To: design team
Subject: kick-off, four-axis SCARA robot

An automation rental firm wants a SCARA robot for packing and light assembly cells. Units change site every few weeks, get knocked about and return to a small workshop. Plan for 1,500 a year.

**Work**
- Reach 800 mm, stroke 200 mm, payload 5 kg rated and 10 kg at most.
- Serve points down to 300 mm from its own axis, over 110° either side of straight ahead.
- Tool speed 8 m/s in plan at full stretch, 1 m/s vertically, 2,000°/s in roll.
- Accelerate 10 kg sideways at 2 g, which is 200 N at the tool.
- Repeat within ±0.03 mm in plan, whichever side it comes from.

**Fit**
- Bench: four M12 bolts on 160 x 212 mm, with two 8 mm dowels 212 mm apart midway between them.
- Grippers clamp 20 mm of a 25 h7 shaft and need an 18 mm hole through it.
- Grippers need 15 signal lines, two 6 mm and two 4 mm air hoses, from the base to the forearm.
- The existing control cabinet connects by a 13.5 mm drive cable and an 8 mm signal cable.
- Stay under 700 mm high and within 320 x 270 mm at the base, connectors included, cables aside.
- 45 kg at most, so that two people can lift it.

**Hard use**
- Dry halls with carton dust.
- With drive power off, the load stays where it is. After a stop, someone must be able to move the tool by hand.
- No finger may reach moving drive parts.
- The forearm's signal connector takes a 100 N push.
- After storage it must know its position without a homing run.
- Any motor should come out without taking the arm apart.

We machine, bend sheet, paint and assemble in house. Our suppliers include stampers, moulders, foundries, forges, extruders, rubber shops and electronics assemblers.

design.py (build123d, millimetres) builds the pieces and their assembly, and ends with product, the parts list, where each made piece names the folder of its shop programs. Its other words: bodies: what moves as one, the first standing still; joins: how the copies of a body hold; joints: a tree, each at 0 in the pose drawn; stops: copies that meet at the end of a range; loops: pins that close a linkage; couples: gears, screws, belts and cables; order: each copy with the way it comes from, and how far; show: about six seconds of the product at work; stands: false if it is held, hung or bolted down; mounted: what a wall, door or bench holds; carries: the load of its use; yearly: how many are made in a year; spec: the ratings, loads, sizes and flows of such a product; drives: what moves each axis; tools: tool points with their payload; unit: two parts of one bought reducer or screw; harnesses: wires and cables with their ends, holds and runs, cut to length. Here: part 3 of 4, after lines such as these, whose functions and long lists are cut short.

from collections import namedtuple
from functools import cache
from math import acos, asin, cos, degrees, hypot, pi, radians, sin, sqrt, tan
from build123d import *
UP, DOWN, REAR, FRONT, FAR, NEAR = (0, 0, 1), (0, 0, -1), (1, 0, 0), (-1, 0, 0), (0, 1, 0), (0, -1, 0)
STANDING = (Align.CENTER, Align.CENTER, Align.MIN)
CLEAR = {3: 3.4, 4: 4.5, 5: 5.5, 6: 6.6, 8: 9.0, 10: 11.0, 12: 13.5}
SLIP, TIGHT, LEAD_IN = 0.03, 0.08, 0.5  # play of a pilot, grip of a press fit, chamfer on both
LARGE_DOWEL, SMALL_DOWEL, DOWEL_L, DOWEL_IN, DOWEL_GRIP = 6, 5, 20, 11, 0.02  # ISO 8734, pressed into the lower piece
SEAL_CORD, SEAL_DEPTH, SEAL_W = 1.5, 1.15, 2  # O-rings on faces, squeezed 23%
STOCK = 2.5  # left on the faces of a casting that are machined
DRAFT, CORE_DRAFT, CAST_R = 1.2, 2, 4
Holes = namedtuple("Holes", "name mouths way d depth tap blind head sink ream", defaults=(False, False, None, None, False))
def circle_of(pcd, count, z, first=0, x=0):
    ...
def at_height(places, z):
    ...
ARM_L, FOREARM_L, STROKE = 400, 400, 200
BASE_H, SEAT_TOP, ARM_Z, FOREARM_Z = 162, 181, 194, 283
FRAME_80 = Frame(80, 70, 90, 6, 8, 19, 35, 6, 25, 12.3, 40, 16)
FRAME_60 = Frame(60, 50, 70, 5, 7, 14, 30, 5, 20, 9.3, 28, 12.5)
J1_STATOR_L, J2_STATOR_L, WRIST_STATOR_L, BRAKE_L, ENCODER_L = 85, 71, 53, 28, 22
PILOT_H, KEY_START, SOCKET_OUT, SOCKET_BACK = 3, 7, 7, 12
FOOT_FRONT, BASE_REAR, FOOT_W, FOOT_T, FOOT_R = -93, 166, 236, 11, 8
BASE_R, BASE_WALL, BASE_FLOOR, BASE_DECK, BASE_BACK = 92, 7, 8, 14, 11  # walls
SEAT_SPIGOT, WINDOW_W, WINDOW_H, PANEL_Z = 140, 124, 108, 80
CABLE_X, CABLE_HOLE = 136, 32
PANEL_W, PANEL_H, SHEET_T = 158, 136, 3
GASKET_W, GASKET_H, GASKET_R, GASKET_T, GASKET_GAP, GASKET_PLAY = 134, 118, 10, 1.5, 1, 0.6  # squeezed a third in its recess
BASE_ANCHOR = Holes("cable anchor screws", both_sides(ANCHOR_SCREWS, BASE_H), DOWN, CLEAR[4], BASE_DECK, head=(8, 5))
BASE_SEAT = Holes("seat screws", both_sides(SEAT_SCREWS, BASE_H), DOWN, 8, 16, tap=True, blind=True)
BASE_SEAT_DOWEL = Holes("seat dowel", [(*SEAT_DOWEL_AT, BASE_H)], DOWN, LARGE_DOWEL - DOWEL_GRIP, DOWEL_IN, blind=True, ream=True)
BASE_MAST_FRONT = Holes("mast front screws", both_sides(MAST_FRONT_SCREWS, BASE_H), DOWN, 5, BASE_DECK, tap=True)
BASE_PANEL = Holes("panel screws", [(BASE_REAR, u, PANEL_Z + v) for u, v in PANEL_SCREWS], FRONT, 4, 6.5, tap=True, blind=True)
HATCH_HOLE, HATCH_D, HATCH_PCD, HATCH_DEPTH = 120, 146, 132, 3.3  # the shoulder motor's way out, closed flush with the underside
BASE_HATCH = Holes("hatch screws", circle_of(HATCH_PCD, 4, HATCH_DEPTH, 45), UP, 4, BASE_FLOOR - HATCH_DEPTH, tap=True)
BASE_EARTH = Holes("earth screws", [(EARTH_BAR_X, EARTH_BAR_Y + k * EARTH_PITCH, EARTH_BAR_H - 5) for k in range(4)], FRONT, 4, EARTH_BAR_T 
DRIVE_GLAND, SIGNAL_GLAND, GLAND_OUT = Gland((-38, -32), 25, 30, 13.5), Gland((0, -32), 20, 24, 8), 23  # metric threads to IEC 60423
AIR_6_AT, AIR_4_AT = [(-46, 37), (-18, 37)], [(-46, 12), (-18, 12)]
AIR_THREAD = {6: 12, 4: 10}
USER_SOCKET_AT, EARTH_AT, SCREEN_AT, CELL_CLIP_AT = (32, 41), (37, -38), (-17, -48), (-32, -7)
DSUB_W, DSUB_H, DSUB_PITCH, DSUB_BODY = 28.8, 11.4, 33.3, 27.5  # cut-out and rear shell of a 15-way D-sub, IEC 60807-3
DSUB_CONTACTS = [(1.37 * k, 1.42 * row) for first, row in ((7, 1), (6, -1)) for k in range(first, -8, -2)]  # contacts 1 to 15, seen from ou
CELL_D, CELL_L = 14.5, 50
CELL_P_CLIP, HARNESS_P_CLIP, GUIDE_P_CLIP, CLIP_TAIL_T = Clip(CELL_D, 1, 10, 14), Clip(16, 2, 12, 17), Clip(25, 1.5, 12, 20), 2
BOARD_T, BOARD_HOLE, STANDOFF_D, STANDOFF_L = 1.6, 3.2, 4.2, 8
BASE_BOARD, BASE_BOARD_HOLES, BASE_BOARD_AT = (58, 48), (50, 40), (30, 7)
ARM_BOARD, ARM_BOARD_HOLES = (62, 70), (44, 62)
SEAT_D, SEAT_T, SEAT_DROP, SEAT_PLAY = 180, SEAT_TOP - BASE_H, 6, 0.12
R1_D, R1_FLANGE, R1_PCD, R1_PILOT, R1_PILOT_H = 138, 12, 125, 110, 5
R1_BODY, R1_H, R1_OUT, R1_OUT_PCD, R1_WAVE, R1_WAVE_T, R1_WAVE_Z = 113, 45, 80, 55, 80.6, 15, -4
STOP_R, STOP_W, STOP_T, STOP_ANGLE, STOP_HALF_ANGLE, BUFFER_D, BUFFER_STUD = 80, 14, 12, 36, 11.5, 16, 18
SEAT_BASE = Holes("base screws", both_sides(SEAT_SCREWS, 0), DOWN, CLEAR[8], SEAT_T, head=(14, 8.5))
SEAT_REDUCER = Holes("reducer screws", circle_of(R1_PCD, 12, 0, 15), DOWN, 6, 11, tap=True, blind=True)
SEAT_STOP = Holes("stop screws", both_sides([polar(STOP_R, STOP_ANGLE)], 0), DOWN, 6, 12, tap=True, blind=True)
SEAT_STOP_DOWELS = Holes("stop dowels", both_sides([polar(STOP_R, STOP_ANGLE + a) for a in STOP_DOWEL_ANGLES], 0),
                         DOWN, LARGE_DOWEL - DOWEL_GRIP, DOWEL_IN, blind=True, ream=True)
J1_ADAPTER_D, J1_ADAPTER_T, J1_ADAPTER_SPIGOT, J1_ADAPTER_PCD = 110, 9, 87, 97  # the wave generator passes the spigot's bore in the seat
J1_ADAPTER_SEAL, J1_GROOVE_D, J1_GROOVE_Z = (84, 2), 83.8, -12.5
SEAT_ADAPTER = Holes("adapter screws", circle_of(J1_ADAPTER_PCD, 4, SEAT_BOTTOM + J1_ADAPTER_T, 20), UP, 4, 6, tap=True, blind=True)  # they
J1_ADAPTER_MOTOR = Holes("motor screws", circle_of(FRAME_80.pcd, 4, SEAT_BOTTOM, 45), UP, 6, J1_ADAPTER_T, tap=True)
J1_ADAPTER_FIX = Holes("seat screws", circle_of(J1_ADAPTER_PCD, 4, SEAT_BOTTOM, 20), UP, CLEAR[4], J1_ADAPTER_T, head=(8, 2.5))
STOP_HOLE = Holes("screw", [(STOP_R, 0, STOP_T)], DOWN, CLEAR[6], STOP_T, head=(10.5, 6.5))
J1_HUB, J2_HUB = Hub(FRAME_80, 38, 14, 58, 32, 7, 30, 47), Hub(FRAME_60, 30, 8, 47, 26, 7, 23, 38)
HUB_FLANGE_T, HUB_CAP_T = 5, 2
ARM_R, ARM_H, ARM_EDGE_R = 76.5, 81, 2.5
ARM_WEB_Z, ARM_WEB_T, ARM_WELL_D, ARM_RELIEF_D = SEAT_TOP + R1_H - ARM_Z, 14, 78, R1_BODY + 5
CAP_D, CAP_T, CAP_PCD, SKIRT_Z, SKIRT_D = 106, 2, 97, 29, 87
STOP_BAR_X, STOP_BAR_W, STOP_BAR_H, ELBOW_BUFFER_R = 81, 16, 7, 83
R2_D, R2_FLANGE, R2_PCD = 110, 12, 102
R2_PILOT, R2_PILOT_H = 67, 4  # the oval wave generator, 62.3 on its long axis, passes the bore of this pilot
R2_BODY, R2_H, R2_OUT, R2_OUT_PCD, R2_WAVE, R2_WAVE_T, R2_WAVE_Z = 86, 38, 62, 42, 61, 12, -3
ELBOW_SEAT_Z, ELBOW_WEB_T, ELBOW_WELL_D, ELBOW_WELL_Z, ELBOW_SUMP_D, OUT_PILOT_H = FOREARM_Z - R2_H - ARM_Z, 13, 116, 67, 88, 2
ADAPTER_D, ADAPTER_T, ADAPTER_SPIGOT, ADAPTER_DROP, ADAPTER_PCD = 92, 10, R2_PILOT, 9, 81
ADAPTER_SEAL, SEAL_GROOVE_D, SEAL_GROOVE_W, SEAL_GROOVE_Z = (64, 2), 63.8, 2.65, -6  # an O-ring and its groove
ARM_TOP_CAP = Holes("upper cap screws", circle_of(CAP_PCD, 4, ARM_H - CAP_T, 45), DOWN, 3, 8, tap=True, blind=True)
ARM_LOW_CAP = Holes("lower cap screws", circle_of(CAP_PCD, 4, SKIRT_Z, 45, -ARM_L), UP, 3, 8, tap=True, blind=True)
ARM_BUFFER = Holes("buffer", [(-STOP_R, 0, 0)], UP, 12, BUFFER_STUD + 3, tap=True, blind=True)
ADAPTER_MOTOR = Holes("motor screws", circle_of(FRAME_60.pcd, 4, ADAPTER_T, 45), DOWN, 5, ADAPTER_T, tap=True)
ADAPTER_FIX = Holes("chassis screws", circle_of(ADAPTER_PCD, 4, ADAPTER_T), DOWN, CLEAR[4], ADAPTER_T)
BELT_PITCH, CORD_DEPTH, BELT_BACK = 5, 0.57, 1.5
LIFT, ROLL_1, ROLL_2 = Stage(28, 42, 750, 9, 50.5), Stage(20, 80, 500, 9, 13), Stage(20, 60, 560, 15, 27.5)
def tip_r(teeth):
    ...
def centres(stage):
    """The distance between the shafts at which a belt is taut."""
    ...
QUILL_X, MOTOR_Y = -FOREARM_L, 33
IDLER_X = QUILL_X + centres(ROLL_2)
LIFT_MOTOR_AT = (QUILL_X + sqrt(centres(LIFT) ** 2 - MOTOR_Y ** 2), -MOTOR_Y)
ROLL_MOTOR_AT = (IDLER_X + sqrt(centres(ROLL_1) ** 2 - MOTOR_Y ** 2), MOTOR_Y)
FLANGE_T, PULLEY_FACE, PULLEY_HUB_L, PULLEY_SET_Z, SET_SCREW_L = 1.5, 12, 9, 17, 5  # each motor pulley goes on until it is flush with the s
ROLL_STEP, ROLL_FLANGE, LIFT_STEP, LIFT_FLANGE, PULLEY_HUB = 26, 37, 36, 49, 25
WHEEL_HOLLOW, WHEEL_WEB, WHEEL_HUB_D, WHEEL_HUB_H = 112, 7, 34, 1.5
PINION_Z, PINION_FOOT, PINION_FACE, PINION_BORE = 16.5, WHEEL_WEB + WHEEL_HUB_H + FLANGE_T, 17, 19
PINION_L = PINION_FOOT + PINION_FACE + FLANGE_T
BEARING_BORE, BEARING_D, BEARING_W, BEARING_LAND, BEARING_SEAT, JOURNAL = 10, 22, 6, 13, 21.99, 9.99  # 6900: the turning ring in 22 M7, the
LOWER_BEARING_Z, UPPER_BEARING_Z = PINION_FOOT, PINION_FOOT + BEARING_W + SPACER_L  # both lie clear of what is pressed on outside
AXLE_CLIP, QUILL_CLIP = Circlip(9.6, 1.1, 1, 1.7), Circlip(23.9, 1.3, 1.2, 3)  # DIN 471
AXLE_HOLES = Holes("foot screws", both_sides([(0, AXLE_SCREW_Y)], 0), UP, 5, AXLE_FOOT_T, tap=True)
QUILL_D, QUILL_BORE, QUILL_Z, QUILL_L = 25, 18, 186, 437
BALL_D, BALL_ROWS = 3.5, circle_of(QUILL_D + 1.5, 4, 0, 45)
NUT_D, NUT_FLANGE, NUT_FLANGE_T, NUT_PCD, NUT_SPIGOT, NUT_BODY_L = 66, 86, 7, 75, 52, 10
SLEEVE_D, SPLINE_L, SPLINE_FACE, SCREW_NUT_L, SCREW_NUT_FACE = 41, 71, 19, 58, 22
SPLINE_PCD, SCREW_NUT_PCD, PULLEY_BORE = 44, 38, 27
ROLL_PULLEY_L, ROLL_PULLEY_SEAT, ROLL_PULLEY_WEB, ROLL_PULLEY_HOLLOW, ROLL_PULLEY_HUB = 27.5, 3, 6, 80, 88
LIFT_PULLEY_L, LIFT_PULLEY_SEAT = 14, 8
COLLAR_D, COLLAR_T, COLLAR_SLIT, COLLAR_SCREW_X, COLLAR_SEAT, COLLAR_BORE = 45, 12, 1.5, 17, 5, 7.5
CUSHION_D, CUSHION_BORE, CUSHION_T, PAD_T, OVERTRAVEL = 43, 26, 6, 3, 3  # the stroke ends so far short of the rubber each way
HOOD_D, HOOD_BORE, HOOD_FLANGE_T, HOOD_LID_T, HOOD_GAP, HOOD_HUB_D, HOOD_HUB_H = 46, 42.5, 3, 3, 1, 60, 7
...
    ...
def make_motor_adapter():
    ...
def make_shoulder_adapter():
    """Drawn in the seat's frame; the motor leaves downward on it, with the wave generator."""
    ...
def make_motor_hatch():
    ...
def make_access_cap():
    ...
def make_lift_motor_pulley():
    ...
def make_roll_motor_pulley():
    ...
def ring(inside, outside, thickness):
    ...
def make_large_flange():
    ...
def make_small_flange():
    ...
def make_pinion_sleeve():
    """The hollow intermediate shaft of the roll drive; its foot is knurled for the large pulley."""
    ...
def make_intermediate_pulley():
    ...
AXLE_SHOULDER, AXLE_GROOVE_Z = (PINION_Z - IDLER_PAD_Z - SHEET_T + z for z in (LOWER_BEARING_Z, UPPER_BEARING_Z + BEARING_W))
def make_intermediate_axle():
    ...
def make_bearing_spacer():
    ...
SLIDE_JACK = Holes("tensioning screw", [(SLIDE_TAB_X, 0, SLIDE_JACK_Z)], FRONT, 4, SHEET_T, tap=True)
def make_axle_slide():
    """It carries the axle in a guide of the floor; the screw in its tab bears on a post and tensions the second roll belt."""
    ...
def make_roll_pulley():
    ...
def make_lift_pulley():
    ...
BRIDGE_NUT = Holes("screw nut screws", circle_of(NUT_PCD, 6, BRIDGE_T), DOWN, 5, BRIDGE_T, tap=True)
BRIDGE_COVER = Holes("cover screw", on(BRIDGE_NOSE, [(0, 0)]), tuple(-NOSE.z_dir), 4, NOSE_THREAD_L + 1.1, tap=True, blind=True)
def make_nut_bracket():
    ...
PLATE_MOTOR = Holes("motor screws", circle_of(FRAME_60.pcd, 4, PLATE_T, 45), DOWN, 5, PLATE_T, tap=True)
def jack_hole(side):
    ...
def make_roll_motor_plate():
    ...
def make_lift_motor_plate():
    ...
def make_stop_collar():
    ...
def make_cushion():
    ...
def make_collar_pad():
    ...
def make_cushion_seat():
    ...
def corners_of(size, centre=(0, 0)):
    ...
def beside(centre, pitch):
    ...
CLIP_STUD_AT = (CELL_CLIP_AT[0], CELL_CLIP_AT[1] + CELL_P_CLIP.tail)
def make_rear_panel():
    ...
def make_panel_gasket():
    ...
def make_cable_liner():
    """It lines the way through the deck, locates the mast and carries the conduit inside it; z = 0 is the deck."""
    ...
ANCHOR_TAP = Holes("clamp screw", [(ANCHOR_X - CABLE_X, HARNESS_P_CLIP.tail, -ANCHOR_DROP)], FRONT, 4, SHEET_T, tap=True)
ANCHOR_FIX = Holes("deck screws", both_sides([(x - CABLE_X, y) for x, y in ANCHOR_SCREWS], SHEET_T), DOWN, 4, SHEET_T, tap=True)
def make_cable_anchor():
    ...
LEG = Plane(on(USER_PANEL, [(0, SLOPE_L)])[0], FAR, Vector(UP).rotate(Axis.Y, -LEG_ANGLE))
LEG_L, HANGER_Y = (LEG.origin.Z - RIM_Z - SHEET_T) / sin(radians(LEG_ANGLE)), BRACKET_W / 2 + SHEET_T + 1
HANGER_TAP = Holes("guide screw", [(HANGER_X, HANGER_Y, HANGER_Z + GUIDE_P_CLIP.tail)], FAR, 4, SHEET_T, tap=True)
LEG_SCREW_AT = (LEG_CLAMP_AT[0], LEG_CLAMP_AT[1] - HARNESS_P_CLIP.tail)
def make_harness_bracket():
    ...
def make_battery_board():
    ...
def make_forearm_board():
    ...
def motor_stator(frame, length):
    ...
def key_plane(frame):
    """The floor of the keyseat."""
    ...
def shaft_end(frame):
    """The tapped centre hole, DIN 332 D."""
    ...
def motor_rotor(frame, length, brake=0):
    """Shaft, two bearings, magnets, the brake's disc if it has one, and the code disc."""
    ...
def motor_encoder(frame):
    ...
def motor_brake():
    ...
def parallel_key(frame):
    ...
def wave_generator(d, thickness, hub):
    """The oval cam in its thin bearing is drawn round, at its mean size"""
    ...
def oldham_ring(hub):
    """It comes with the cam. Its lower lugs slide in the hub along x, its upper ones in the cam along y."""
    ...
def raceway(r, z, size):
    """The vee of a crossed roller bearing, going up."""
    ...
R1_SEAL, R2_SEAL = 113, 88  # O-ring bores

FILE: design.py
R1_OUTPUT = Holes("output", circle_of(R1_OUT_PCD, 8, R1_H, 22.5), DOWN, 10, 15, tap=True)
R2_RING = Holes("ring", circle_of(R2_PCD, 12, 0, 15), UP, 4, R2_FLANGE, tap=True)
R2_OUTPUT = Holes("output", circle_of(R2_OUT_PCD, 8, R2_H, 22.5), DOWN, 8, 14, tap=True)


def face_groove(seal, z, way):
    r = (seal + SEAL_CORD - SEAL_W) / 2
    turned([(r, z), (r + SEAL_W, z), (r + SEAL_W, z + way * SEAL_DEPTH), (r, z + way * SEAL_DEPTH)], mode=Mode.SUBTRACT)

def make_shoulder_circular_spline():
    pilot = (R1_PILOT - SLIP) / 2
    with BuildPart() as spline:
        turned([(R1_WAVE / 2 + 1, -R1_PILOT_H), (pilot, -R1_PILOT_H, 0.5), (pilot, 0), (R1_D / 2, 0), (R1_D / 2, R1_FLANGE, 0.5), (R1_WAVE / 2 + 1, R1_FLANGE)])
        face_groove(R1_SEAL, 0, 1)
        drill(Holes("flange", SEAT_REDUCER.mouths, UP, CLEAR[6], R1_FLANGE))
    return spline.part


def make_shoulder_bearing():
    with BuildPart() as bearing:
        turned([(44.03, R1_FLANGE), *raceway(44.03, 33, 5), (44.03, R1_H - 4), (R1_BODY / 2, R1_H - 4, 1), (R1_BODY / 2, R1_FLANGE)])
    return bearing.part


def make_shoulder_flexspline():
    cup, out = R1_WAVE / 2 + 0.05, (R1_OUT - SLIP) / 2
    with BuildPart() as flexspline:
        turned([(cup, R1_WAVE_Z), (cup + 0.9, R1_WAVE_Z), (cup + 0.9, 25), (44, 25), *raceway(44, 33, 5), (44, R1_H - 4), (out, R1_H - 4), (out, R1_H, 0.5), (0, R1_H), (0, 24), (cup, 24, 2)])
        drill(R1_OUTPUT)
    return flexspline.part


def make_elbow_circular_spline():
    pilot = (R2_PILOT - SLIP) / 2
    with BuildPart() as spline:
        turned([(R2_WAVE / 2 + 0.9, -R2_PILOT_H), (pilot, -R2_PILOT_H, 0.5), (pilot, 0), (R2_D / 2, 0), (R2_D / 2, R2_FLANGE, 0.5), (R2_WAVE / 2 + 0.9, R2_FLANGE)])
        face_groove(R2_SEAL, 0, 1)
        drill(R2_RING)
    return spline.part


def make_elbow_bearing():
    with BuildPart() as bearing:
        turned([(34.03, R2_FLANGE), *raceway(34.03, 28, 4), (34.03, R2_H - 4), (R2_BODY / 2, R2_H - 4, 1), (R2_BODY / 2, R2_FLANGE)])
    return bearing.part


def make_elbow_flexspline():
    cup, out = R2_WAVE / 2 + 0.05, (R2_OUT - SLIP) / 2
    with BuildPart() as flexspline:
        turned([(cup, R2_WAVE_Z), (cup + 0.8, R2_WAVE_Z), (cup + 0.8, 22), (34, 22), *raceway(34, 28, 4), (34, R2_H - 4), (out, R2_H - 4), (out, R2_H, 0.5), (0, R2_H), (0, 21), (cup, 21, 2)])
        drill(R2_OUTPUT)
    return flexspline.part


def make_quill():
    with BuildPart() as quill:
        disc(QUILL_D, 0, QUILL_L)  # the tool end is 25 h7
        chamfer(quill.edges().filter_by(GeomType.CIRCLE), LEAD_IN)
        bore(QUILL_BORE, 0, QUILL_L)
        for x, y, _ in BALL_ROWS:  # the spline's grooves; the screw's shallow helix is left undrawn
            bore(BALL_D, QUILL_L, 0, x, y)
        with Locations((0, 0, TOP_CLIP.position.Z - QUILL_Z)):  # the groove of the circlip that backs the upper collar
            add(ring(QUILL_CLIP.groove, QUILL_D + 1, QUILL_CLIP.width), mode=Mode.SUBTRACT)
        with Locations((0, -QUILL_D / 2, 14)):  # the flat that clocks a tool
            Box(QUILL_D, 2, 12, mode=Mode.SUBTRACT)
    return quill.part


SPLINE_NUT_HOLES = Holes("pulley", circle_of(SPLINE_PCD, 6, SPLINE_FACE), DOWN, 5, 10, tap=True)
SCREW_NUT_HOLES = Holes("pulley", circle_of(SCREW_NUT_PCD, 6, SCREW_NUT_FACE), DOWN, 6, 12, tap=True)


def rotary_nut(face, length, holes):
    inside, spigot = QUILL_D / 2 + 0.02, (NUT_SPIGOT - SLIP) / 2
    with BuildPart() as nut:
        turned([(inside, face - length), (SLEEVE_D / 2, face - length, 0.5), (SLEEVE_D / 2, -NUT_FLANGE_T), (spigot, -NUT_FLANGE_T), *raceway(spigot, 1.5, 3), (spigot, face, 0.5), (inside, face)])
        drill(holes)
    return nut.part


def make_spline_nut():
    with BuildPart() as nut:
        add(rotary_nut(SPLINE_FACE, SPLINE_L, SPLINE_NUT_HOLES))
        for x, y, _ in BALL_ROWS:
            disc(BALL_D - 0.04, SPLINE_FACE - 5, SPLINE_FACE - SPLINE_L + 5, x, y)
    return nut.part


def make_nut_bearing():
    inside, body = (NUT_SPIGOT + SLIP) / 2, (NUT_D - SLIP) / 2
    with BuildPart() as bearing:
        turned([(inside, -NUT_FLANGE_T), *raceway(inside, 1.5, 3), (inside, NUT_BODY_L), (body, NUT_BODY_L, 0.5), (body, 0), (NUT_FLANGE / 2, 0), (NUT_FLANGE / 2, -NUT_FLANGE_T, 0.5)])
        drill(Holes("flange", circle_of(NUT_PCD, 6, 0), DOWN, CLEAR[5], NUT_FLANGE_T))
    return bearing.part


def belt(stage):
    """The belt's back, from the large pulley along x; its teeth lie in the grooves and are left undrawn"""
    with BuildPart() as loop:
        extrude(two_circles(tip_r(stage.large) + BELT_BACK, tip_r(stage.small) + BELT_BACK, centres(stage)), stage.width, UP)
        extrude(two_circles(tip_r(stage.large), tip_r(stage.small), centres(stage)), stage.width, UP, mode=Mode.SUBTRACT)
    return loop.part


def buffer(height, d, stud):
    with BuildPart() as part:
        turned([(0, height), (BUFFER_D / 2, height, 1), (BUFFER_D / 2, 0), (d / 2, 0), (d / 2, -stud), (0, -stud)])
    return part.part


def hexagon(across, z0, z1, mode=Mode.ADD):
    with BuildSketch(level(z0)) as section:
        RegularPolygon(across / 2, 6, major_radius=False)
    extrude(section.sketch, z1 - z0, mode=mode)


@cache
def nut(d, across, height):
    with BuildPart() as part:
        hexagon(across, 0, height)
        bore(d, 0, height)
    return part.part


UNION_OUT, UNION_IN, GLAND_IN, DSUB_IN = 17, 12, 9, 10


@cache
def air_union(hose):
    thread = AIR_THREAD[hose]
    with BuildPart() as union:
        turned([(0, UNION_OUT), (thread / 2 - 1, UNION_OUT, 0.5), (thread / 2 - 0.5, 9), (thread / 2, 9), (thread / 2, -UNION_IN), (0, -UNION_IN)])
        hexagon(thread + 2, 0, 10)
        bore(hose, UNION_OUT, -UNION_IN)
    return union.part


@cache
def air_plug(hose):
    with BuildPart() as plug:
        turned([(0, -10), (hose / 2, -10), (hose / 2, 0), (hose / 2 + 0.6, 0), (hose / 2 + 0.6, 1), (hose / 2 - 1, 1), (hose / 2 - 1, 4), (hose / 2 + 0.5, 4), (hose / 2 + 0.5, 7.5, 0.8), (0, 7.5)])
    return plug.part


def cable_gland(size):
    with BuildPart() as gland:
        turned([(0, GLAND_OUT), (size.across / 2 - 0.5, GLAND_OUT, 7), (size.across / 2 + 0.5, 5), (size.thread / 2, 5), (size.thread / 2, -GLAND_IN), (0, -GLAND_IN)])
        hexagon(size.across, 0, 4)
        bore(size.cable, GLAND_OUT, -GLAND_IN)
    return gland.part


def make_user_socket():
    with BuildPart() as dsub:
        extrude(slab(-19.6, 19.6, 12.5, 1), 1)
        extrude(outline([(-12.8, 3.9, 2), (12.8, 3.9, 2), (11.4, -3.9, 2), (-11.4, -3.9, 2)]), 7)
        extrude(slab(-DSUB_BODY / 2, DSUB_BODY / 2, 10.8, 2), -DSUB_IN)
        drill(Holes("contacts", at_height(DSUB_CONTACTS, 7), DOWN, 1.1, 5),
              Holes("flange", at_height(beside((0, 0), DSUB_PITCH), 1), DOWN, 3.1, 1))
    return dsub.part


def make_jack_screw():
    with BuildPart() as jack:
        hexagon(5, 0, 5)
        disc(3, 0, -6)
        bore(2.8, 5, 1)
    return jack.part


def make_cover_nose_screw():
    """A headless screw, tightened to the end of its thread: its plain shank holds the cover's nose down and lets it slide lengthwise."""
    top = NOSE_SCREW_L - NOSE_THREAD_L
    with BuildPart() as pin:
        disc(4, top, -NOSE_THREAD_L)
        chamfer(pin.edges().filter_by(GeomType.CIRCLE), 0.4)
        with Locations((0, 0, top)):
            Box(4, 0.6, 2.6, mode=Mode.SUBTRACT)
    return pin.part


def make_lock_washer():
    """Its teeth are drawn pressed flat."""
    with BuildPart() as washer:
        with BuildSketch():
            Circle(4)
            Circle(2.15, mode=Mode.SUBTRACT)
            with PolarLocations(4, 8):
                Rectangle(2, 1, mode=Mode.SUBTRACT)
        extrude(amount=LOCK_T)
    return washer.part


def make_brake_button():
    with BuildPart() as button:
        turned([(0, 6), (3, 6, 1), (3, 3), (5.5, 3, 1), (5.5, 0), (BUTTON_THREAD / 2, 0), (BUTTON_THREAD / 2, 4 - BUTTON_IN), (0, 4 - BUTTON_IN)])
        with Locations(*at_height(beside((0, 0), 4), -BUTTON_IN)):
            Box(0.6, 2, 4, align=STANDING)
    return button.part


def make_backup_cell():
    with BuildPart() as cell:
        Cylinder(CELL_D / 2, CELL_L)
        fillet(cell.edges().filter_by(GeomType.CIRCLE), 0.8)
    return cell.part


def p_clip(size):
    r = size.bore / 2
    with BuildPart() as clip:
        with BuildSketch(Plane.YZ):
            with Locations((0, r + size.band)):
                Circle(r + size.band)
            Rectangle(size.tail + 5, CLIP_TAIL_T, align=Align.MIN)
            with Locations((0, r + size.band)):
                Circle(r, mode=Mode.SUBTRACT)
        extrude(amount=size.width / 2, both=True)
        bore(CLEAR[4], 0, CLIP_TAIL_T, 0, size.tail)
    return clip.part


def dowel(d):
    with BuildPart() as pin:
        disc(d, 0, DOWEL_L)
        chamfer(pin.edges().filter_by(GeomType.CIRCLE), LEAD_IN)
    return pin.part


CAP_HEAD = {3: (5.5, 2.5), 4: (7, 3), 5: (8.5, 4), 6: (10, 5), 8: (13, 6), 10: (16, 8)}  # ISO 4762: head, key
BUTTON_HEAD = {3: (5.7, 2), 4: (7.6, 2.5), 5: (9.5, 3)}  # ISO 7380


@cache
def screw(name):
    standard, size = name.split()
    d, length = (int(n) for n in size[1:].split("x"))
    r, tip = d / 2, min(0.12 * d, 0.6)
    shank = [(r, tip - length), (r - tip, -length), (0, -length)]
    if standard == "ISO4762":
        (head, key), top = CAP_HEAD[d], d
        crown = [(0.45 * head, top), (head / 2, 0.9 * top), (head / 2, 0), (r, 0)]
    elif standard == "ISO7380":
        (head, key), top = BUTTON_HEAD[d], 0.55 * d
        crown = [(0.21 * head, top), (0.36 * head, 0.72 * top), (0.455 * head, 0.4 * top), (head / 2, 0.15 * top), (head / 2, 0), (r, 0)]
    elif standard == "ISO10642":
        key, top, crown = BUTTON_HEAD[d][1], 0, [(1.12 * d, 0), (r, -0.62 * d)]
    else:
        key, top, crown = r, 0, [(r, 0)]
    with BuildPart() as part:
        turned([(0, top), *crown, *shank])
        if standard == "ISO4017":
            hexagon(1.75 * d, 0, 0.7 * d)
        else:
            hexagon(key, top, top - 0.45 * d, Mode.SUBTRACT)
    return part.part


def o_ring(inside, cord):
    with BuildPart() as part:
        Torus((inside + cord) / 2, cord / 2)
    return part.part


def make_bearing_outer_ring():
    """With its balls, and the seals that lie a little below its faces."""
    with BuildPart() as outer:
        add(ring(13.9, BEARING_D, BEARING_W))
        bore(PINION_BORE, 0, 0.3)
        bore(PINION_BORE, BEARING_W, BEARING_W - 0.3)
    return outer.part


def make_stud():
    with BuildPart() as stud:
        disc(4, 0, 12)
    return stud.part


def circlip(size):
    r = size.groove / 2
    with BuildPart() as clip:
        with BuildSketch():
            Circle(r + size.band)
            with Locations((r + size.band - 0.5, 0)):
                RectangleRounded(4, 7, 1)
                Rectangle(3 * size.band, 1, mode=Mode.SUBTRACT)
                with Locations((0.5, -2), (0.5, 2)):
                    Circle(0.75, mode=Mode.SUBTRACT)
            Circle(r, mode=Mode.SUBTRACT)
        extrude(amount=size.t)
    return clip.part


# ================================================================ Where the pieces stand
FLIP = Rot(180, 0, 0)
SEAT, ARM, FOREARM = Pos(0, 0, SEAT_TOP), Pos(0, 0, ARM_Z), Pos(-ARM_L, 0, FOREARM_Z)
J1_MOTOR, J1_WAVE = SEAT * Pos(0, 0, -SEAT_T - SEAT_DROP), SEAT * Pos(0, 0, R1_WAVE_Z)
J1_ENCODER = J1_MOTOR * Pos(0, 0, -J1_STATOR_L)
ADAPTER = FOREARM * Pos(0, 0, ELBOW_PAD_Z)
J2_TURN = Rot(0, 0, 180) * FLIP
J2_REDUCER = FOREARM * J2_TURN
J2_MOTOR, J2_WAVE = ADAPTER * Pos(0, 0, ADAPTER_T) * J2_TURN, J2_REDUCER * Pos(0, 0, R2_WAVE_Z)
J2_ENCODER = J2_MOTOR * Pos(0, 0, -J2_STATOR_L) * Rot(0, 0, 70)
LIFT_PLATE, ROLL_PLATE = FOREARM * Pos(*LIFT_MOTOR_AT, RIM_Z), FOREARM * Pos(*ROLL_MOTOR_AT, ROLL_PLATE_Z)
J3_MOTOR, J4_MOTOR = (plate * Pos(0, 0, PLATE_T) * FLIP for plate in (LIFT_PLATE, ROLL_PLATE))
J3_BRAKE, J4_BRAKE = (motor * Pos(0, 0, -WRIST_STATOR_L) for motor in (J3_MOTOR, J4_MOTOR))
J3_ENCODER, J4_ENCODER = (brake * Pos(0, 0, -BRAKE_L) for brake in (J3_BRAKE, J4_BRAKE))
J3_PULLEY = FOREARM * Pos(*LIFT_MOTOR_AT, LIFT.z + (LIFT.width + PULLEY_FACE) / 2) * FLIP
J4_PULLEY = FOREARM * Pos(*ROLL_MOTOR_AT, ROLL_1.z + (ROLL_1.width - PULLEY_FACE) / 2)
SLIDE, AXLE, PINION = (FOREARM * Pos(IDLER_X, 0, z) for z in (IDLER_PAD_Z, IDLER_PAD_Z + SHEET_T, PINION_Z))
PINION_BEARINGS = [PINION * Pos(0, 0, z) for z in (LOWER_BEARING_Z, UPPER_BEARING_Z)]
SPLINE_NUT, BRIDGE = (FOREARM * Pos(QUILL_X, 0, z) for z in (0, RIM_Z))
SCREW_NUT = BRIDGE * Pos(0, 0, BRIDGE_T) * FLIP
ROLL_PULLEY = SPLINE_NUT * Pos(0, 0, SPLINE_FACE - ROLL_PULLEY_SEAT)
LIFT_PULLEY = BRIDGE * Pos(0, 0, BRIDGE_T - SCREW_NUT_FACE + LIFT_PULLEY_SEAT - LIFT_PULLEY_L)
HOOD = BRIDGE * Pos(0, 0, BRIDGE_T + NUT_FLANGE_T)
CUSHION, COLLAR_PAD = HOOD * Pos(0, 0, HOOD_H), SPLINE_NUT * Pos(0, 0, SPLINE_FACE - SPLINE_L - OVERTRAVEL - PAD_T)
COLLARS = [place * Rot(0, 0, 60) for place in (COLLAR_PAD * Pos(0, 0, -COLLAR_T), CUSHION * Pos(0, 0, CUSHION_T + OVERTRAVEL + STROKE))]
TOP_CLIP = COLLARS[1] * Pos(0, 0, COLLAR_T)
CAPS = [ARM * Pos(0, 0, ARM_H - CAP_T), ARM * Pos(-ARM_L, 0, SKIRT_Z) * FLIP]
PANEL = Plane((BASE_REAR, 0, PANEL_Z), FAR, REAR).location
BASE_PCB = PANEL * Pos(*BASE_BOARD_AT, SHEET_T - STANDOFF_L) * Rot(0, 180, 0)
ARM_PCB = FOREARM * UPRIGHT.location * Pos(0, ARM_BOARD_S, -STANDOFF_L) * Rot(0, 180, 0)
CELL_CLIP = PANEL * Pos(*CELL_CLIP_AT) * Rot(0, 180, 0)
CELL = CELL_CLIP * Pos(0, 0, CELL_D / 2 + 1) * Rot(0, -90, 0)
ANCHOR = Pos(CABLE_X, 0, BASE_H - BASE_DECK - SHEET_T)
BEHIND = Pos(0, 0, -SHEET_T) * FLIP  # from the outer face of a sheet to its inner one
CLAMPS = [ANCHOR * Plane((ANCHOR_X - CABLE_X, 0, -ANCHOR_DROP), DOWN, REAR).location, FOREARM * LEG.location * Pos(*LEG_CLAMP_AT) * BEHIND]
HARNESS_GUIDE, LEG_SCREW = FOREARM * Plane((HANGER_X, HANGER_Y, HANGER_Z), REAR, NEAR).location, FOREARM * LEG.location * Pos(*LEG_SCREW_AT)
RING_T, LOCK_T = 0.8, 0.5  # a ring terminal, and the toothed washer over it


def on_panel(*places):
    return [PANEL * Pos(u, v, SHEET_T) for u, v in places]


def on_slope(*places):
    return [FOREARM * USER_PANEL.location * Pos(u, v) for u, v in places]


UNIONS = {hose: on_panel(*places) + on_slope(*beside((0, AIR_ROWS[hose]), 2 * AIR_Y)) for hose, places in ((6, AIR_6_AT), (4, AIR_4_AT))}
GLANDS, USER_SOCKETS, BUTTON = on_panel(DRIVE_GLAND.at, SIGNAL_GLAND.at), on_panel(USER_SOCKET_AT) + on_slope((0, USER_SOCKET_S)), on_slope((0, AIR_ROWS[6]))[0]
SLOPE_STANDOFF = on_slope((0, SLOPE_SCREW_S))[0] * Pos(0, 0, -SHEET_T)
STUDS = [place * FLIP for place in (*on_panel(EARTH_AT, CLIP_STUD_AT), FOREARM * Pos(*ARM_EARTH_AT, SHELF_Z), *on_panel(SCREEN_AT))]


def seats(frame, holes, grip):
    """Where the heads of screws bear that go into these holes through so much material."""
    way = Vector(holes.way)
    return [frame * Plane(Vector(mouth) - way * grip, z_dir=-way).location for mouth in holes.mouths]


def set_screw_seats(frame, outside, motor, z):
    return seats(frame, set_screw_hole(outside, motor, z), SET_SCREW_L - (outside - motor.shaft) / 2)


# From the face of a tensioner's tab to the post that its screw bears on
PLATE_JACK_REACH = TAB_X + PLATE_T - PLATE_SLOTS[-1][0] - BOSS_D / 2 - lean(JACK_DROP - PLATE_T + STOCK + 1.5, CORE_DRAFT)
SLIDE_JACK_REACH = SLIDE_TAB_X - JACK_POST_X - BOSS_D / 2 - lean(JACK_POST_Z - IDLER_PAD_Z - SLIDE_JACK_Z + 1.5, CORE_DRAFT)
PLATE_WASHERS = seats(FOREARM, CHASSIS_ROLL, PLATE_T) + seats(FOREARM, CHASSIS_LIFT, PLATE_T)
SLIDE_WASHER, AXLE_WASHERS = SLIDE * Pos(SLIDE_SCREW_X, 0, SHEET_T), seats(AXLE, AXLE_HOLES, IDLER_PAD_Z + SHEET_T)
JACK_NUTS = seats(ROLL_PLATE, jack_hole(1), 0) + seats(LIFT_PLATE, jack_hole(-1), 0) + seats(SLIDE, SLIDE_JACK, 0)
EARTH_POINTS = seats(Pos(), BASE_EARTH, 0) + seats(FOREARM, CHASSIS_EARTH, 0)
LOCK_WASHERS = [place * Pos(0, 0, RING_T) for place in EARTH_POINTS + [STUDS[k] * Pos(0, 0, SHEET_T) for k in (2, 0, 3)]]
SCREWS = {
    "Seat screw": ("ISO4762 M8x25", seats(Pos(), BASE_SEAT, SEAT_T - SEAT_BASE.head[1])),
    "Shoulder motor screw": ("ISO4762 M6x16", seats(SEAT, J1_ADAPTER_MOTOR, FRAME_80.flange)),
    "Shoulder adapter screw": ("ISO4762 M4x12", seats(SEAT, SEAT_ADAPTER, J1_ADAPTER_T - J1_ADAPTER_FIX.head[1])),
    "Shoulder reducer screw": ("ISO4762 M6x20", seats(SEAT, SEAT_REDUCER, R1_FLANGE)),
    "Shoulder output screw": ("ISO4762 M10x25", seats(SEAT, R1_OUTPUT, ARM_WEB_T)),
    "Shoulder hub screw": ("ISO4762 M3x8", seats(J1_WAVE, hub_holes(J1_HUB), HUB_CAP_T)),
    "Shoulder shaft screw": ("ISO4762 M6x16", seats(J1_MOTOR, shaft_end(FRAME_80), HUB_CAP_T)),
    "Stop screw": ("ISO4762 M6x16", seats(SEAT, SEAT_STOP, STOP_T - STOP_HOLE.head[1])),
    "Cap screw": ("ISO10642 M3x8", seats(ARM, ARM_TOP_CAP, CAP_T) + seats(ARM, ARM_LOW_CAP, CAP_T)),
    "Elbow spline screw": ("ISO4762 M8x25", seats(J2_REDUCER, R2_OUTPUT, ELBOW_WEB_T)),
    "Elbow ring screw": ("ISO4762 M4x25", seats(J2_REDUCER, R2_RING, ELBOW_PAD_Z)),
    "Elbow hub screw": ("ISO4762 M3x8", seats(J2_WAVE, hub_holes(J2_HUB), HUB_CAP_T)),
    "Elbow shaft screw": ("ISO4762 M5x12", seats(J2_MOTOR, shaft_end(FRAME_60), HUB_CAP_T)),
    "Elbow motor screw": ("ISO4762 M5x16", seats(ADAPTER, ADAPTER_MOTOR, FRAME_60.flange)),
    "Adapter screw": ("ISO4762 M4x16", seats(ADAPTER, ADAPTER_FIX, 0)),
    "Set screw": (f"ISO4026 M4x{SET_SCREW_L}", [set_screw_seats(pulley, PULLEY_HUB, FRAME_60, PULLEY_SET_Z)[0] for pulley in (J4_PULLEY, J3_PULLEY)]),
    "Wrist motor screw": ("ISO4762 M5x12", seats(ROLL_PLATE, PLATE_MOTOR, FRAME_60.flange) + seats(LIFT_PLATE, PLATE_MOTOR, FRAME_60.flange)),
    "Plate screw": ("ISO4762 M4x12", [place * Pos(0, 0, 0.8) for place in PLATE_WASHERS]),
    "Tensioning screw": (f"ISO4017 M4x{JACK_L}", [place * Pos(0, 0, JACK_L - reach) for place, reach in zip(JACK_NUTS, (PLATE_JACK_REACH, PLATE_JACK_REACH, SLIDE_JACK_REACH))]),
    "Slide screw": ("ISO4762 M4x10", [SLIDE_WASHER * Pos(0, 0, 0.8)]),
    "Axle screw": ("ISO7380 M5x16", [place * Pos(0, 0, 1) for place in AXLE_WASHERS]),
    "Nut bearing screw": ("ISO4762 M5x16", seats(FOREARM, CHASSIS_NUT, NUT_FLANGE_T)),
    "Cushion seat screw": ("ISO7380 M5x20", seats(BRIDGE, BRIDGE_NUT, NUT_FLANGE_T + HOOD_FLANGE_T)),
    "Roll pulley screw": ("ISO4762 M5x12", seats(SPLINE_NUT, SPLINE_NUT_HOLES, ROLL_PULLEY_WEB)),
    "Lift pulley screw": ("ISO4762 M6x16", seats(SCREW_NUT, SCREW_NUT_HOLES, LIFT_PULLEY_L - LIFT_PULLEY_SEAT)),
    "Nut bracket screw": ("ISO4762 M5x20", seats(FOREARM, CHASSIS_BRIDGE, BRIDGE_T)),
    "Collar screw": ("ISO4762 M4x12", [place * Plane((COLLAR_SCREW_X, COLLAR_SEAT, COLLAR_T / 2), z_dir=FAR).location for place in COLLARS]),
    "Guard screw": ("ISO4762 M3x8", seats(FOREARM, CHASSIS_GUARD, GUARD_WALL)),
    "Harness bracket screw": ("ISO4762 M4x10", seats(FOREARM, CHASSIS_BRACKET, SHEET_T)),
    "Clamp screw": ("ISO4762 M4x6", seats(ANCHOR, ANCHOR_TAP, CLIP_TAIL_T) + seats(FOREARM, HANGER_TAP, CLIP_TAIL_T)),
    "Leg clamp screw": ("ISO4762 M4x12", [LEG_SCREW]),
    "Cover top screw": ("ISO7380 M3x10", seats(FOREARM, COVER_CROWN, COVER_WASHER_T) + seats(FOREARM, COVER_SLOPE, COVER_WASHER_T)),
    "Cover rear screw": ("ISO7380 M3x8", seats(FOREARM, COVER_REAR, COVER_WASHER_T)),
    "Mast front screw": ("ISO4762 M5x16", seats(Pos(), BASE_MAST_FRONT, MAST_FOOT_T)),
    "Mast rear screw": ("ISO10642 M5x20", seats(Pos(0, 0, BASE_H), MAST_REAR_HOLES, 0)),
    "Anchor screw": ("ISO4762 M4x12", seats(ANCHOR, ANCHOR_FIX, BASE_DECK - BASE_ANCHOR.head[1])),

    "Panel screw": ("ISO10642 M4x8", seats(Pos(), BASE_PANEL, SHEET_T)),
    "Hatch screw": ("ISO10642 M4x8", seats(Pos(), BASE_HATCH, SHEET_T)),
    "Earth screw": ("ISO4762 M4x10", [place * Pos(0, 0, RING_T + LOCK_T) for place in EARTH_POINTS]),
    "Board screw": ("ISO4762 M3x8", [board * Pos(u, v, BOARD_T) for board, holes in ((BASE_PCB, BASE_BOARD_HOLES), (ARM_PCB, ARM_BOARD_HOLES)) for u, v in corners_of(holes)]),
}


def copies(piece, places):
    return [place * piece for place in places]


def screws(name):
    return copies(screw(SCREWS[name][0]), SCREWS[name][1])


def toward(start, end):
    return Plane((*start, 0), (end[0] - start[0], end[1] - start[1], 0), UP).location


if __name__ == "__main__":
    assembly = Compound(children=[
        make_base(),  # Base-1
        Pos(0, 0, HATCH_DEPTH) * FLIP * make_motor_hatch(),  # Motor hatch-1
        SEAT * make_reducer_seat(),  # Reducer seat-1
        SEAT * make_shoulder_adapter(),  # Shoulder adapter-1
        SEAT * Pos(0, 0, J1_GROOVE_Z + SEAL_GROOVE_W / 2) * o_ring(*J1_ADAPTER_SEAL),  # Shoulder adapter O-ring-1
        *copies(make_stop_block(), [SEAT * Rot(0, 0, side * STOP_ANGLE) for side in (-1, 1)]),  # Stop block
        *copies(dowel(LARGE_DOWEL), seats(SEAT, SEAT_STOP_DOWELS, -DOWEL_IN) + seats(Pos(), BASE_SEAT_DOWEL, -DOWEL_IN)),  # Large dowel
        J1_MOTOR * motor_stator(FRAME_80, J1_STATOR_L),  # Shoulder motor-1
        J1_MOTOR * motor_rotor(FRAME_80, J1_STATOR_L),  # Shoulder rotor-1
        J1_ENCODER * motor_encoder(FRAME_80),  # Shoulder encoder-1
        J1_MOTOR * key_plane(FRAME_80).location * parallel_key(FRAME_80),  # Shoulder key-1
        J1_WAVE * make_shoulder_hub(),  # Shoulder hub-1
        J1_WAVE * wave_generator(R1_WAVE, R1_WAVE_T, J1_HUB),  # Shoulder wave generator-1
        J1_WAVE * oldham_ring(J1_HUB),  # Shoulder Oldham ring-1
        J1_WAVE * Pos(0, 0, J1_HUB.web) * make_shoulder_hub_cap(),  # Shoulder hub cap-1
        SEAT * make_shoulder_circular_spline(),  # Shoulder circular spline-1
        SEAT * make_shoulder_bearing(),  # Shoulder crossed roller bearing-1
        SEAT * make_shoulder_flexspline(),  # Shoulder flexspline-1
        SEAT * Pos(0, 0, SEAL_DEPTH / 2) * o_ring(R1_SEAL, SEAL_CORD),  # Shoulder O-ring-1
        J1_MOTOR * Pos(0, 0, SEAL_DEPTH / 2) * o_ring(FRAME_80.pilot, SEAL_CORD),  # Shoulder motor O-ring-1
        ARM * make_inner_arm(),  # Inner arm-1
        *copies(make_access_cap(), CAPS),  # Access cap
        seats(ARM, ARM_BUFFER, 0)[0] * buffer(STOP_T, ARM_BUFFER.d, BUFFER_STUD),  # Shoulder buffer-1
        J2_REDUCER * make_elbow_circular_spline(),  # Elbow circular spline-1
        J2_REDUCER * make_elbow_bearing(),  # Elbow crossed roller bearing-1
        J2_REDUCER * make_elbow_flexspline(),  # Elbow flexspline-1
        J2_WAVE * wave_generator(R2_WAVE, R2_WAVE_T, J2_HUB),  # Elbow wave generator-1
        J2_WAVE * oldham_ring(J2_HUB),  # Elbow Oldham ring-1
        J2_REDUCER * Pos(0, 0, SEAL_DEPTH / 2) * o_ring(R2_SEAL, SEAL_CORD),  # Elbow upper O-ring-1
        ADAPTER * Pos(0, 0, SEAL_GROOVE_Z + SEAL_GROOVE_W / 2) * o_ring(*ADAPTER_SEAL),  # Adapter O-ring-1
        J2_MOTOR * Pos(0, 0, SEAL_DEPTH / 2) * o_ring(FRAME_60.pilot, SEAL_CORD),  # Elbow motor O-ring-1
        ADAPTER * make_motor_adapter(),  # Motor adapter-1
        J2_WAVE * make_elbow_hub(),  # Elbow hub-1
        J2_WAVE * Pos(0, 0, J2_HUB.web) * make_elbow_hub_cap(),  # Elbow hub cap-1
        J2_MOTOR * motor_stator(FRAME_60, J2_STATOR_L),  # Elbow motor-1
        J2_MOTOR * motor_rotor(FRAME_60, J2_STATOR_L),  # Elbow rotor-1
        J2_ENCODER * motor_encoder(FRAME_60),  # Elbow encoder-1
        *copies(parallel_key(FRAME_60), [motor * key_plane(FRAME_60).location for motor in (J2_MOTOR, J4_MOTOR, J3_MOTOR)]),  # Key
        FOREARM * make_forearm_chassis(),  # Forearm chassis-1
        seats(FOREARM, CHASSIS_BUFFER, 0)[0] * buffer(STOP_BAR_H, CHASSIS_BUFFER.d, BUFFER_STUD),  # Elbow buffer-1
        ROLL_PLATE * make_roll_motor_plate(),  # Roll motor plate-1
        J4_MOTOR * motor_stator(FRAME_60, WRIST_STATOR_L),  # Roll motor-1
        J4_MOTOR * motor_rotor(FRAME_60, WRIST_STATOR_L, BRAKE_L),  # Roll rotor-1
        J4_BRAKE * motor_brake(),  # Roll brake-1
        J4_ENCODER * motor_encoder(FRAME_60),  # Roll encoder-1
        J4_PULLEY * make_roll_motor_pulley(),  # Roll motor pulley-1
        *copies(make_small_flange(), [J4_PULLEY * Pos(0, 0, -FLANGE_T), J4_PULLEY * Pos(0, 0, PULLEY_FACE), *[PINION * Pos(0, 0, z - FLANGE_T) for z in (PINION_L, PINION_FOOT)]]),  # Small flange
        SLIDE * make_axle_slide(),  # Axle slide-1
        AXLE * make_intermediate_axle(),  # Intermediate axle-1
        PINION * make_pinion_sleeve(),  # Pinion sleeve-1
        PINION * Pos(0, 0, WHEEL_WEB - PULLEY_FACE) * make_intermediate_pulley(),  # Intermediate pulley-1
        *copies(ring(BEARING_BORE, 13.8, BEARING_W), PINION_BEARINGS),  # Bearing inner ring
        *copies(make_bearing_outer_ring(), PINION_BEARINGS),  # Bearing outer ring
        PINION_BEARINGS[0] * Pos(0, 0, BEARING_W) * make_bearing_spacer(),  # Bearing spacer-1
        AXLE * Pos(0, 0, AXLE_GROOVE_Z) * circlip(AXLE_CLIP),  # Circlip-1
        FOREARM * Pos(0, 0, ROLL_1.z) * toward((IDLER_X, 0), ROLL_MOTOR_AT) * belt(ROLL_1),  # First roll belt-1
        SPLINE_NUT * Pos(0, 0, ROLL_2.z) * belt(ROLL_2),  # Second roll belt-1
        ROLL_PULLEY * make_roll_pulley(),  # Roll pulley-1
        SPLINE_NUT * make_spline_nut(),  # Spline nut-1
        SPLINE_NUT * make_nut_bearing(),  # Spline nut bearing-1
        LIFT_PLATE * make_lift_motor_plate(),  # Lift motor plate-1
        J3_MOTOR * motor_stator(FRAME_60, WRIST_STATOR_L),  # Lift motor-1
        J3_MOTOR * motor_rotor(FRAME_60, WRIST_STATOR_L, BRAKE_L),  # Lift rotor-1
        J3_BRAKE * motor_brake(),  # Lift brake-1
        J3_ENCODER * motor_encoder(FRAME_60),  # Lift encoder-1
        J3_PULLEY * make_lift_motor_pulley(),  # Lift motor pulley-1
        *copies(make_large_flange(), [J3_PULLEY * Pos(0, 0, PULLEY_FACE), J3_PULLEY * Pos(0, 0, -FLANGE_T)]),  # Large flange
        FOREARM * Pos(0, 0, LIFT.z) * toward((QUILL_X, 0), LIFT_MOTOR_AT) * belt(LIFT),  # Lift belt-1
        LIFT_PULLEY * make_lift_pulley(),  # Lift pulley-1
        BRIDGE * make_nut_bracket(),  # Nut bracket-1
        *copies(dowel(SMALL_DOWEL), seats(FOREARM, CHASSIS_DOWELS, -DOWEL_IN)),  # Small dowel
        SCREW_NUT * rotary_nut(SCREW_NUT_FACE, SCREW_NUT_L, SCREW_NUT_HOLES),  # Ball screw nut-1
        SCREW_NUT * make_nut_bearing(),  # Ball screw bearing-1
        Pos(-ARM_L - FOREARM_L, 0, QUILL_Z) * make_quill(),  # Quill-1
        HOOD * make_cushion_seat(),  # Cushion seat-1
        CUSHION * make_cushion(),  # Cushion-1
        COLLAR_PAD * make_collar_pad(),  # Collar pad-1
        TOP_CLIP * circlip(QUILL_CLIP),  # Quill circlip-1
        *copies(make_stop_collar(), COLLARS),  # Stop collar
        SPLINE_NUT * FLIP * make_guard(),  # Guard-1
        FOREARM * make_cover(),  # Cover-1
        FOREARM * make_harness_bracket(),  # Harness bracket-1
        ARM_PCB * make_forearm_board(),  # Forearm board-1
        BUTTON * make_brake_button(),  # Brake button-1
        BUTTON * BEHIND * nut(BUTTON_THREAD, 10, 2.5),  # Button nut-1
        Pos(CABLE_X, 0, BASE_H) * make_cable_liner(),  # Cable liner-1
        Pos(0, 0, BASE_H) * make_mast(),  # Mast-1
        Pos(0, 0, BASE_H) * make_mast_conduit(),  # Mast conduit-1
        ANCHOR * make_cable_anchor(),  # Cable anchor-1
        *copies(p_clip(HARNESS_P_CLIP), CLAMPS),  # Harness clamp
        LEG_SCREW * BEHIND * Pos(0, 0, CLIP_TAIL_T) * nut(4, 7, 5),  # Leg clamp nut-1
        HARNESS_GUIDE * p_clip(GUIDE_P_CLIP),  # Harness guide-1
        *copies(make_swivel_base(), [MAST_SWIVEL, FOREARM_SWIVEL]),  # Swivel base
        *copies(make_swivel_elbow(), [MAST_SWIVEL, FOREARM_SWIVEL]),  # Swivel elbow
        FOREARM_SWIVEL * BEHIND * nut(SWIVEL_THREAD, 41, 7),  # Swivel nut-1
        Pos(MAST_SWIVEL.position) * make_conduit(),  # Conduit-1
        PANEL * make_rear_panel(),  # Rear panel-1
        PANEL * Pos(0, 0, -(GASKET_GAP + GASKET_T) / 2) * make_panel_gasket(),  # Panel gasket-1
        BASE_PCB * make_battery_board(),  # Battery board-1
        CELL * make_backup_cell(),  # Backup cell-1
        CELL_CLIP * p_clip(CELL_P_CLIP),  # Cell clip-1
        GLANDS[0] * cable_gland(DRIVE_GLAND),  # Drive gland-1
        GLANDS[1] * cable_gland(SIGNAL_GLAND),  # Signal gland-1
        GLANDS[0] * BEHIND * nut(DRIVE_GLAND.thread, DRIVE_GLAND.across, 5),  # Drive gland nut-1
        GLANDS[1] * BEHIND * nut(SIGNAL_GLAND.thread, SIGNAL_GLAND.across, 5),  # Signal gland nut-1
        *copies(air_union(6), UNIONS[6]),  # Large air union
        *copies(air_union(4), UNIONS[4]),  # Small air union
        *copies(nut(AIR_THREAD[6], 14, 4), [place * BEHIND for place in UNIONS[6]]),  # Large union nut
        *copies(nut(AIR_THREAD[4], 12, 4), [place * BEHIND for place in UNIONS[4]]),  # Small union nut
        *copies(air_plug(6), [place * Pos(0, 0, UNION_OUT) for place in UNIONS[6][:2]]),  # Large blanking plug
        *copies(air_plug(4), [place * Pos(0, 0, UNION_OUT) for place in UNIONS[4][:2]]),  # Small blanking plug
        *copies(make_user_socket(), USER_SOCKETS),  # User socket
        *copies(make_jack_screw(), [place * Pos(u, v, 1) for place in USER_SOCKETS for u, v in beside((0, 0), DSUB_PITCH)]),  # Jack screw
        *copies(ring(3, STANDOFF_D, STANDOFF_L), [place * Pos(0, 0, -BOARD_T - STANDOFF_L) for place in SCREWS["Board screw"][1]] + [SLOPE_STANDOFF]),  # Standoff
        *copies(make_stud(), STUDS),  # Stud
        *copies(nut(4, 7, 3.2), [place * Pos(0, 0, SHEET_T + grip) for place, grip in zip(STUDS, (RING_T + LOCK_T, CLIP_TAIL_T, RING_T + LOCK_T, RING_T + LOCK_T))]),  # Stud nut
        *copies(make_lock_washer(), LOCK_WASHERS),  # Lock washer
        *copies(nut(4, 7, 3.2), JACK_NUTS),  # Tensioning lock nut
        *copies(ring(4.3, 9, 0.8), [*PLATE_WASHERS, SLIDE_WASHER]),  # Plate washer
        *copies(ring(5.3, 10, 1), AXLE_WASHERS),  # Axle washer
        *screws("Seat screw"),  # Seat screw
        *screws("Shoulder motor screw"),  # Shoulder motor screw
        *screws("Shoulder adapter screw"),  # Shoulder adapter screw
        *screws("Shoulder reducer screw"),  # Shoulder reducer screw
        *screws("Shoulder output screw"),  # Shoulder output screw
        *screws("Shoulder hub screw"),  # Shoulder hub screw
        *screws("Shoulder shaft screw"),  # Shoulder shaft screw
        *screws("Stop screw"),  # Stop screw
        *screws("Cap screw"),  # Cap screw
        *screws("Elbow spline screw"),  # Elbow spline screw
        *screws("Elbow ring screw"),  # Elbow ring screw
        *screws("Elbow hub screw"),  # Elbow hub screw
        *screws("Elbow shaft screw"),  # Elbow shaft screw
        *screws("Elbow motor screw"),  # Elbow motor screw
        *screws("Adapter screw"),  # Adapter screw
        *screws("Set screw"),  # Set screw
        *screws("Wrist motor screw"),  # Wrist motor screw
        *screws("Plate screw"),  # Plate screw
        *screws("Tensioning screw"),  # Tensioning screw
        *screws("Axle screw"),  # Axle screw
        *screws("Slide screw"),  # Slide screw
        *screws("Nut bearing screw"),  # Nut bearing screw
        *screws("Cushion seat screw"),  # Cushion seat screw
        *screws("Roll pulley screw"),  # Roll pulley screw
        *screws("Lift pulley screw"),  # Lift pulley screw
        *screws("Nut bracket screw"),  # Nut bracket screw
        *screws("Collar screw"),  # Collar screw
        *screws("Guard screw"),  # Guard screw
        *screws("Harness bracket screw"),  # Harness bracket screw
        *screws("Clamp screw"),  # Clamp screw
        seats(BRIDGE, BRIDGE_COVER, 0)[0] * make_cover_nose_screw(),  # Cover nose screw-1
        *copies(ring(3.2, COVER_WASHER_D, COVER_WASHER_T), [place for holes in (COVER_CROWN, COVER_SLOPE, COVER_REAR) for place in seats(FOREARM, holes, 0)]),  # Cover washer
        *screws("Cover top screw"),  # Cover top screw
        *screws("Cover rear screw"),  # Cover rear screw
        *screws("Mast front screw"),  # Mast front screw
        *screws("Mast rear screw"),  # Mast rear screw
        *screws("Anchor screw"),  # Anchor screw
        *screws("Leg clamp screw"),  # Leg clamp screw
        *screws("Panel screw"),  # Panel screw
        *screws("Hatch screw"),  # Hatch screw
        *screws("Earth screw"),  # Earth screw
        *screws("Board screw"),  # Board screw
    ])


# ================================================================ Wiring
# The controller stands in a cabinet of its own. Its stop circuit cuts the four drives, shorts the windings of the lift and roll motors and drops the brake output.
# Rail        source                                   reaches
# 200 V AC    four servo drives, drive cable           shoulder 4.4 A (13 peak), elbow 2.8 A (8.5), lift and roll 1.6 A (4.9)
# +24V, 0V    controller, 1.5 A, always on             forearm board: fuse 1 A, release button, lift and roll brakes at 0.3 A each; fuse 0.5 A, converter at 0.1 A
# BRAKE       the controller's brake relay, 24 V       forearm board: diode, both brakes; a suppressor diode lets them close at once
# +5V, GND    the shoulder's drive, signal cable       battery board, the shoulder's encoder at 0.1 A
# +5V_ARM     isolated converter 5 V 0.6 A, forearm    elbow, lift and roll encoders at 0.1 A each; every encoder has a data pair to its drive
# VBAT        cell 3.6 V on the battery board          the encoders' turn counters
# PE          drive cable, straight to the base        from the base's earth bar: rear panel, shoulder motor, and forearm (bracket, chassis, three motors)
# SCREEN      the signal cable's drain wire            a pin of every encoder plug, and earth through the screws of both boards
# Each protective conductor has a terminal of its own on bright metal, under a toothed washer (IEC 60204-1).
# The drives limit and fuse the motors' current. The drive cable's screen has a stud on the rear panel; the user cables' end on the shells of both sockets.
# Between the two clamps the torsion cables, fine motor wires and hoses lie loose and greased, with no braid or tie, so that each twists by itself.
# The forearm's clamp stands at the far end of the bracket, and the guide before it only carries the lines.
# The harness is drawn in from the forearm with a pull wire, its base contacts crimped and sleeved; their three housings go on afterwards.
def encoder_pins(*axes):
    """The pins of a plug for these axes; no encoder supply runs between base and forearm."""
    supply = ["+5V"] if 1 in axes else ["+5V_ARM"] if len(axes) == 1 else []
    return supply + ["VBAT", "GND", "SCREEN"] + [f"D{axis}{line}" for axis in axes for line in "PN"]


BRAKE_PINS, BRAKE_COLOURS, BRAKE_AMPS, CONVERTER_AMPS, ENCODER_AMPS = ["+24V", "BRAKE", "0V"], ["orange", "violet", "blue"], 0.3, 0.1, 0.1
ENCODER_COLOURS, PHASES = ["red", "orange", "black", "grey"] + 4 * ["blue", "white"], {"U": "red", "V": "white", "W": "black"}
USER_PINS = [f"USER{pin}" for pin in range(1, 9)] + ["USER_SCREEN_A"] + [f"USER{pin}" for pin in range(9, 16)] + ["USER_SCREEN_B"]
USER_COLOURS = 2 * ["white", "brown", "green", "yellow", "violet", "orange", "blue", "red", "grey"]
MOTORS = {"shoulder": (1, "AWG18", 4.4), "elbow": (2, "AWG20", 2.8), "lift": (3, "AWG22", 1.6), "roll": (4, "AWG22", 1.6)}
HOSES = [(hose, k) for hose in (6, 4) for k in (0, 1)]
EARTH = "AWG18 PTFE flex green-yellow"
THREADED = {"fitted_in_place": True}  # the housing goes on after its wires have passed a gland or the conduit


def spot(frame, *point):
    return [round(v, 2) for v in (frame * Pos(*point)).position]


def aim(frame, way):
    return [round(v, 4) for v in (frame * Pos(*way)).position - frame.position]


def in_forearm(*points):
    return [spot(FOREARM, *point) for point in points]


def end(copy, by, frame, point, out, row=REAR, **more):
    return {"on": copy, "by": by, "at": spot(frame, *point), "out": aim(frame, out), "row": aim(frame, row), **more}


def motor_plug(copy, by, place, frame, z):
    return end(copy, by, place, (frame.side / 2 + SOCKET_OUT, 0, z), REAR, FAR, keyed="marker sleeve with the axis number")


def board_plug(board, ref):
    return {"board": f"{board} board-1", "ref": ref, "keyed": "marker sleeve with the socket's number"}


def union_end(hose, k):
    return end(f"{'Large' if hose == 6 else 'Small'} air union-{k + 1}", "fitting", UNIONS[hose][k], (0, 0, -UNION_IN), DOWN)


def entry(name, gland):
    """A cable from the controller: its open end, the end of its jacket, and the gland that grips it."""
    return ({"controller": {"by": "open", "at": spot(gland, 0, 0, GLAND_OUT), "out": FRONT},
             "jacket": {"by": "strip", "at": spot(gland, 0, 0, -GLAND_IN - 8), "along": FRONT}},
            {"gland": {"by": f"{name} gland-1", "at": spot(gland, 0, 0, 7), "along": FRONT}})


def shelf_tie(at, d):
    return {"tie": "Harness bracket-1", "at": spot(FOREARM, *at, SHELF_Z - SHEET_T - d / 2), "along": REAR}


def cores(nets, colours, amps):
    """A cable's cores, pin to like pin; a screen's drain wire carries no current."""
    return [[net, str(pin), str(pin), colour, 0 if "SCREEN" in net else amps] for pin, (net, colour) in enumerate(zip(nets, colours), 1)]


def encoder_cores(*axes):
    pins = encoder_pins(*axes)
    if pins[0] == "VBAT":
        return cores(pins, ENCODER_COLOURS[1:], 0.02)
    return [[*core[:4], ENCODER_AMPS] if core[0] in (pins[0], "GND") else core for core in cores(pins, ENCODER_COLOURS, 0.02)]


def earth_ring(k):
    """A ring under one of the screws of the base's earth bar; its wire leaves upward."""
    return end(f"Earth screw-{k}", "ring M4", Pos(), BASE_EARTH.mouths[k - 1], UP)


def singles(lines, start, finish, size):
    return [[net, f"{start}.{a}", f"{finish}.{b}", f"{size} {colour}", amps] for net, a, b, colour, amps in lines]


# What the drive cable feeds, pin by pin: net, far end, wire, colour, amps. The brakes' three lines follow.
FEEDS = [(f"{phase}{axis}", f"{motor}.{pin}", size, colour, amps) for motor, (axis, size, amps) in MOTORS.items() for pin, (phase, colour) in enumerate(PHASES.items(), 1)]
BRAKE_CORES = [[net, str(len(FEEDS) + int(pin)), *rest] for net, pin, *rest in cores(BRAKE_PINS, BRAKE_COLOURS, 2 * BRAKE_AMPS + CONVERTER_AMPS)]
USER_CORES = cores(USER_PINS, USER_COLOURS, 0.5)
USER_PLUGS = {"base": ([104, 52, 56], FAR, REAR, "base"), "arm": (spot(FOREARM, -176, -54, 90), REAR, UP, "forearm")}


def drive_plug(out, mates):
    """The plug pair at which the rear panel with its cable parts from the arm's harness."""
    return {"by": "Mini-Fit 2x8", "at": [98, -42, 36], "out": out, "row": FAR, "mates": mates}


def user_plug(side, way, mates):
    """The plug pair at which a user socket, soldered to its tail on the bench, parts from the arm's harness."""
    at, along, row, body = USER_PLUGS[side]
    return {"by": "DF11 2x9", "at": at, "out": [way * v for v in along], "row": row, "mates": mates, "body": body}
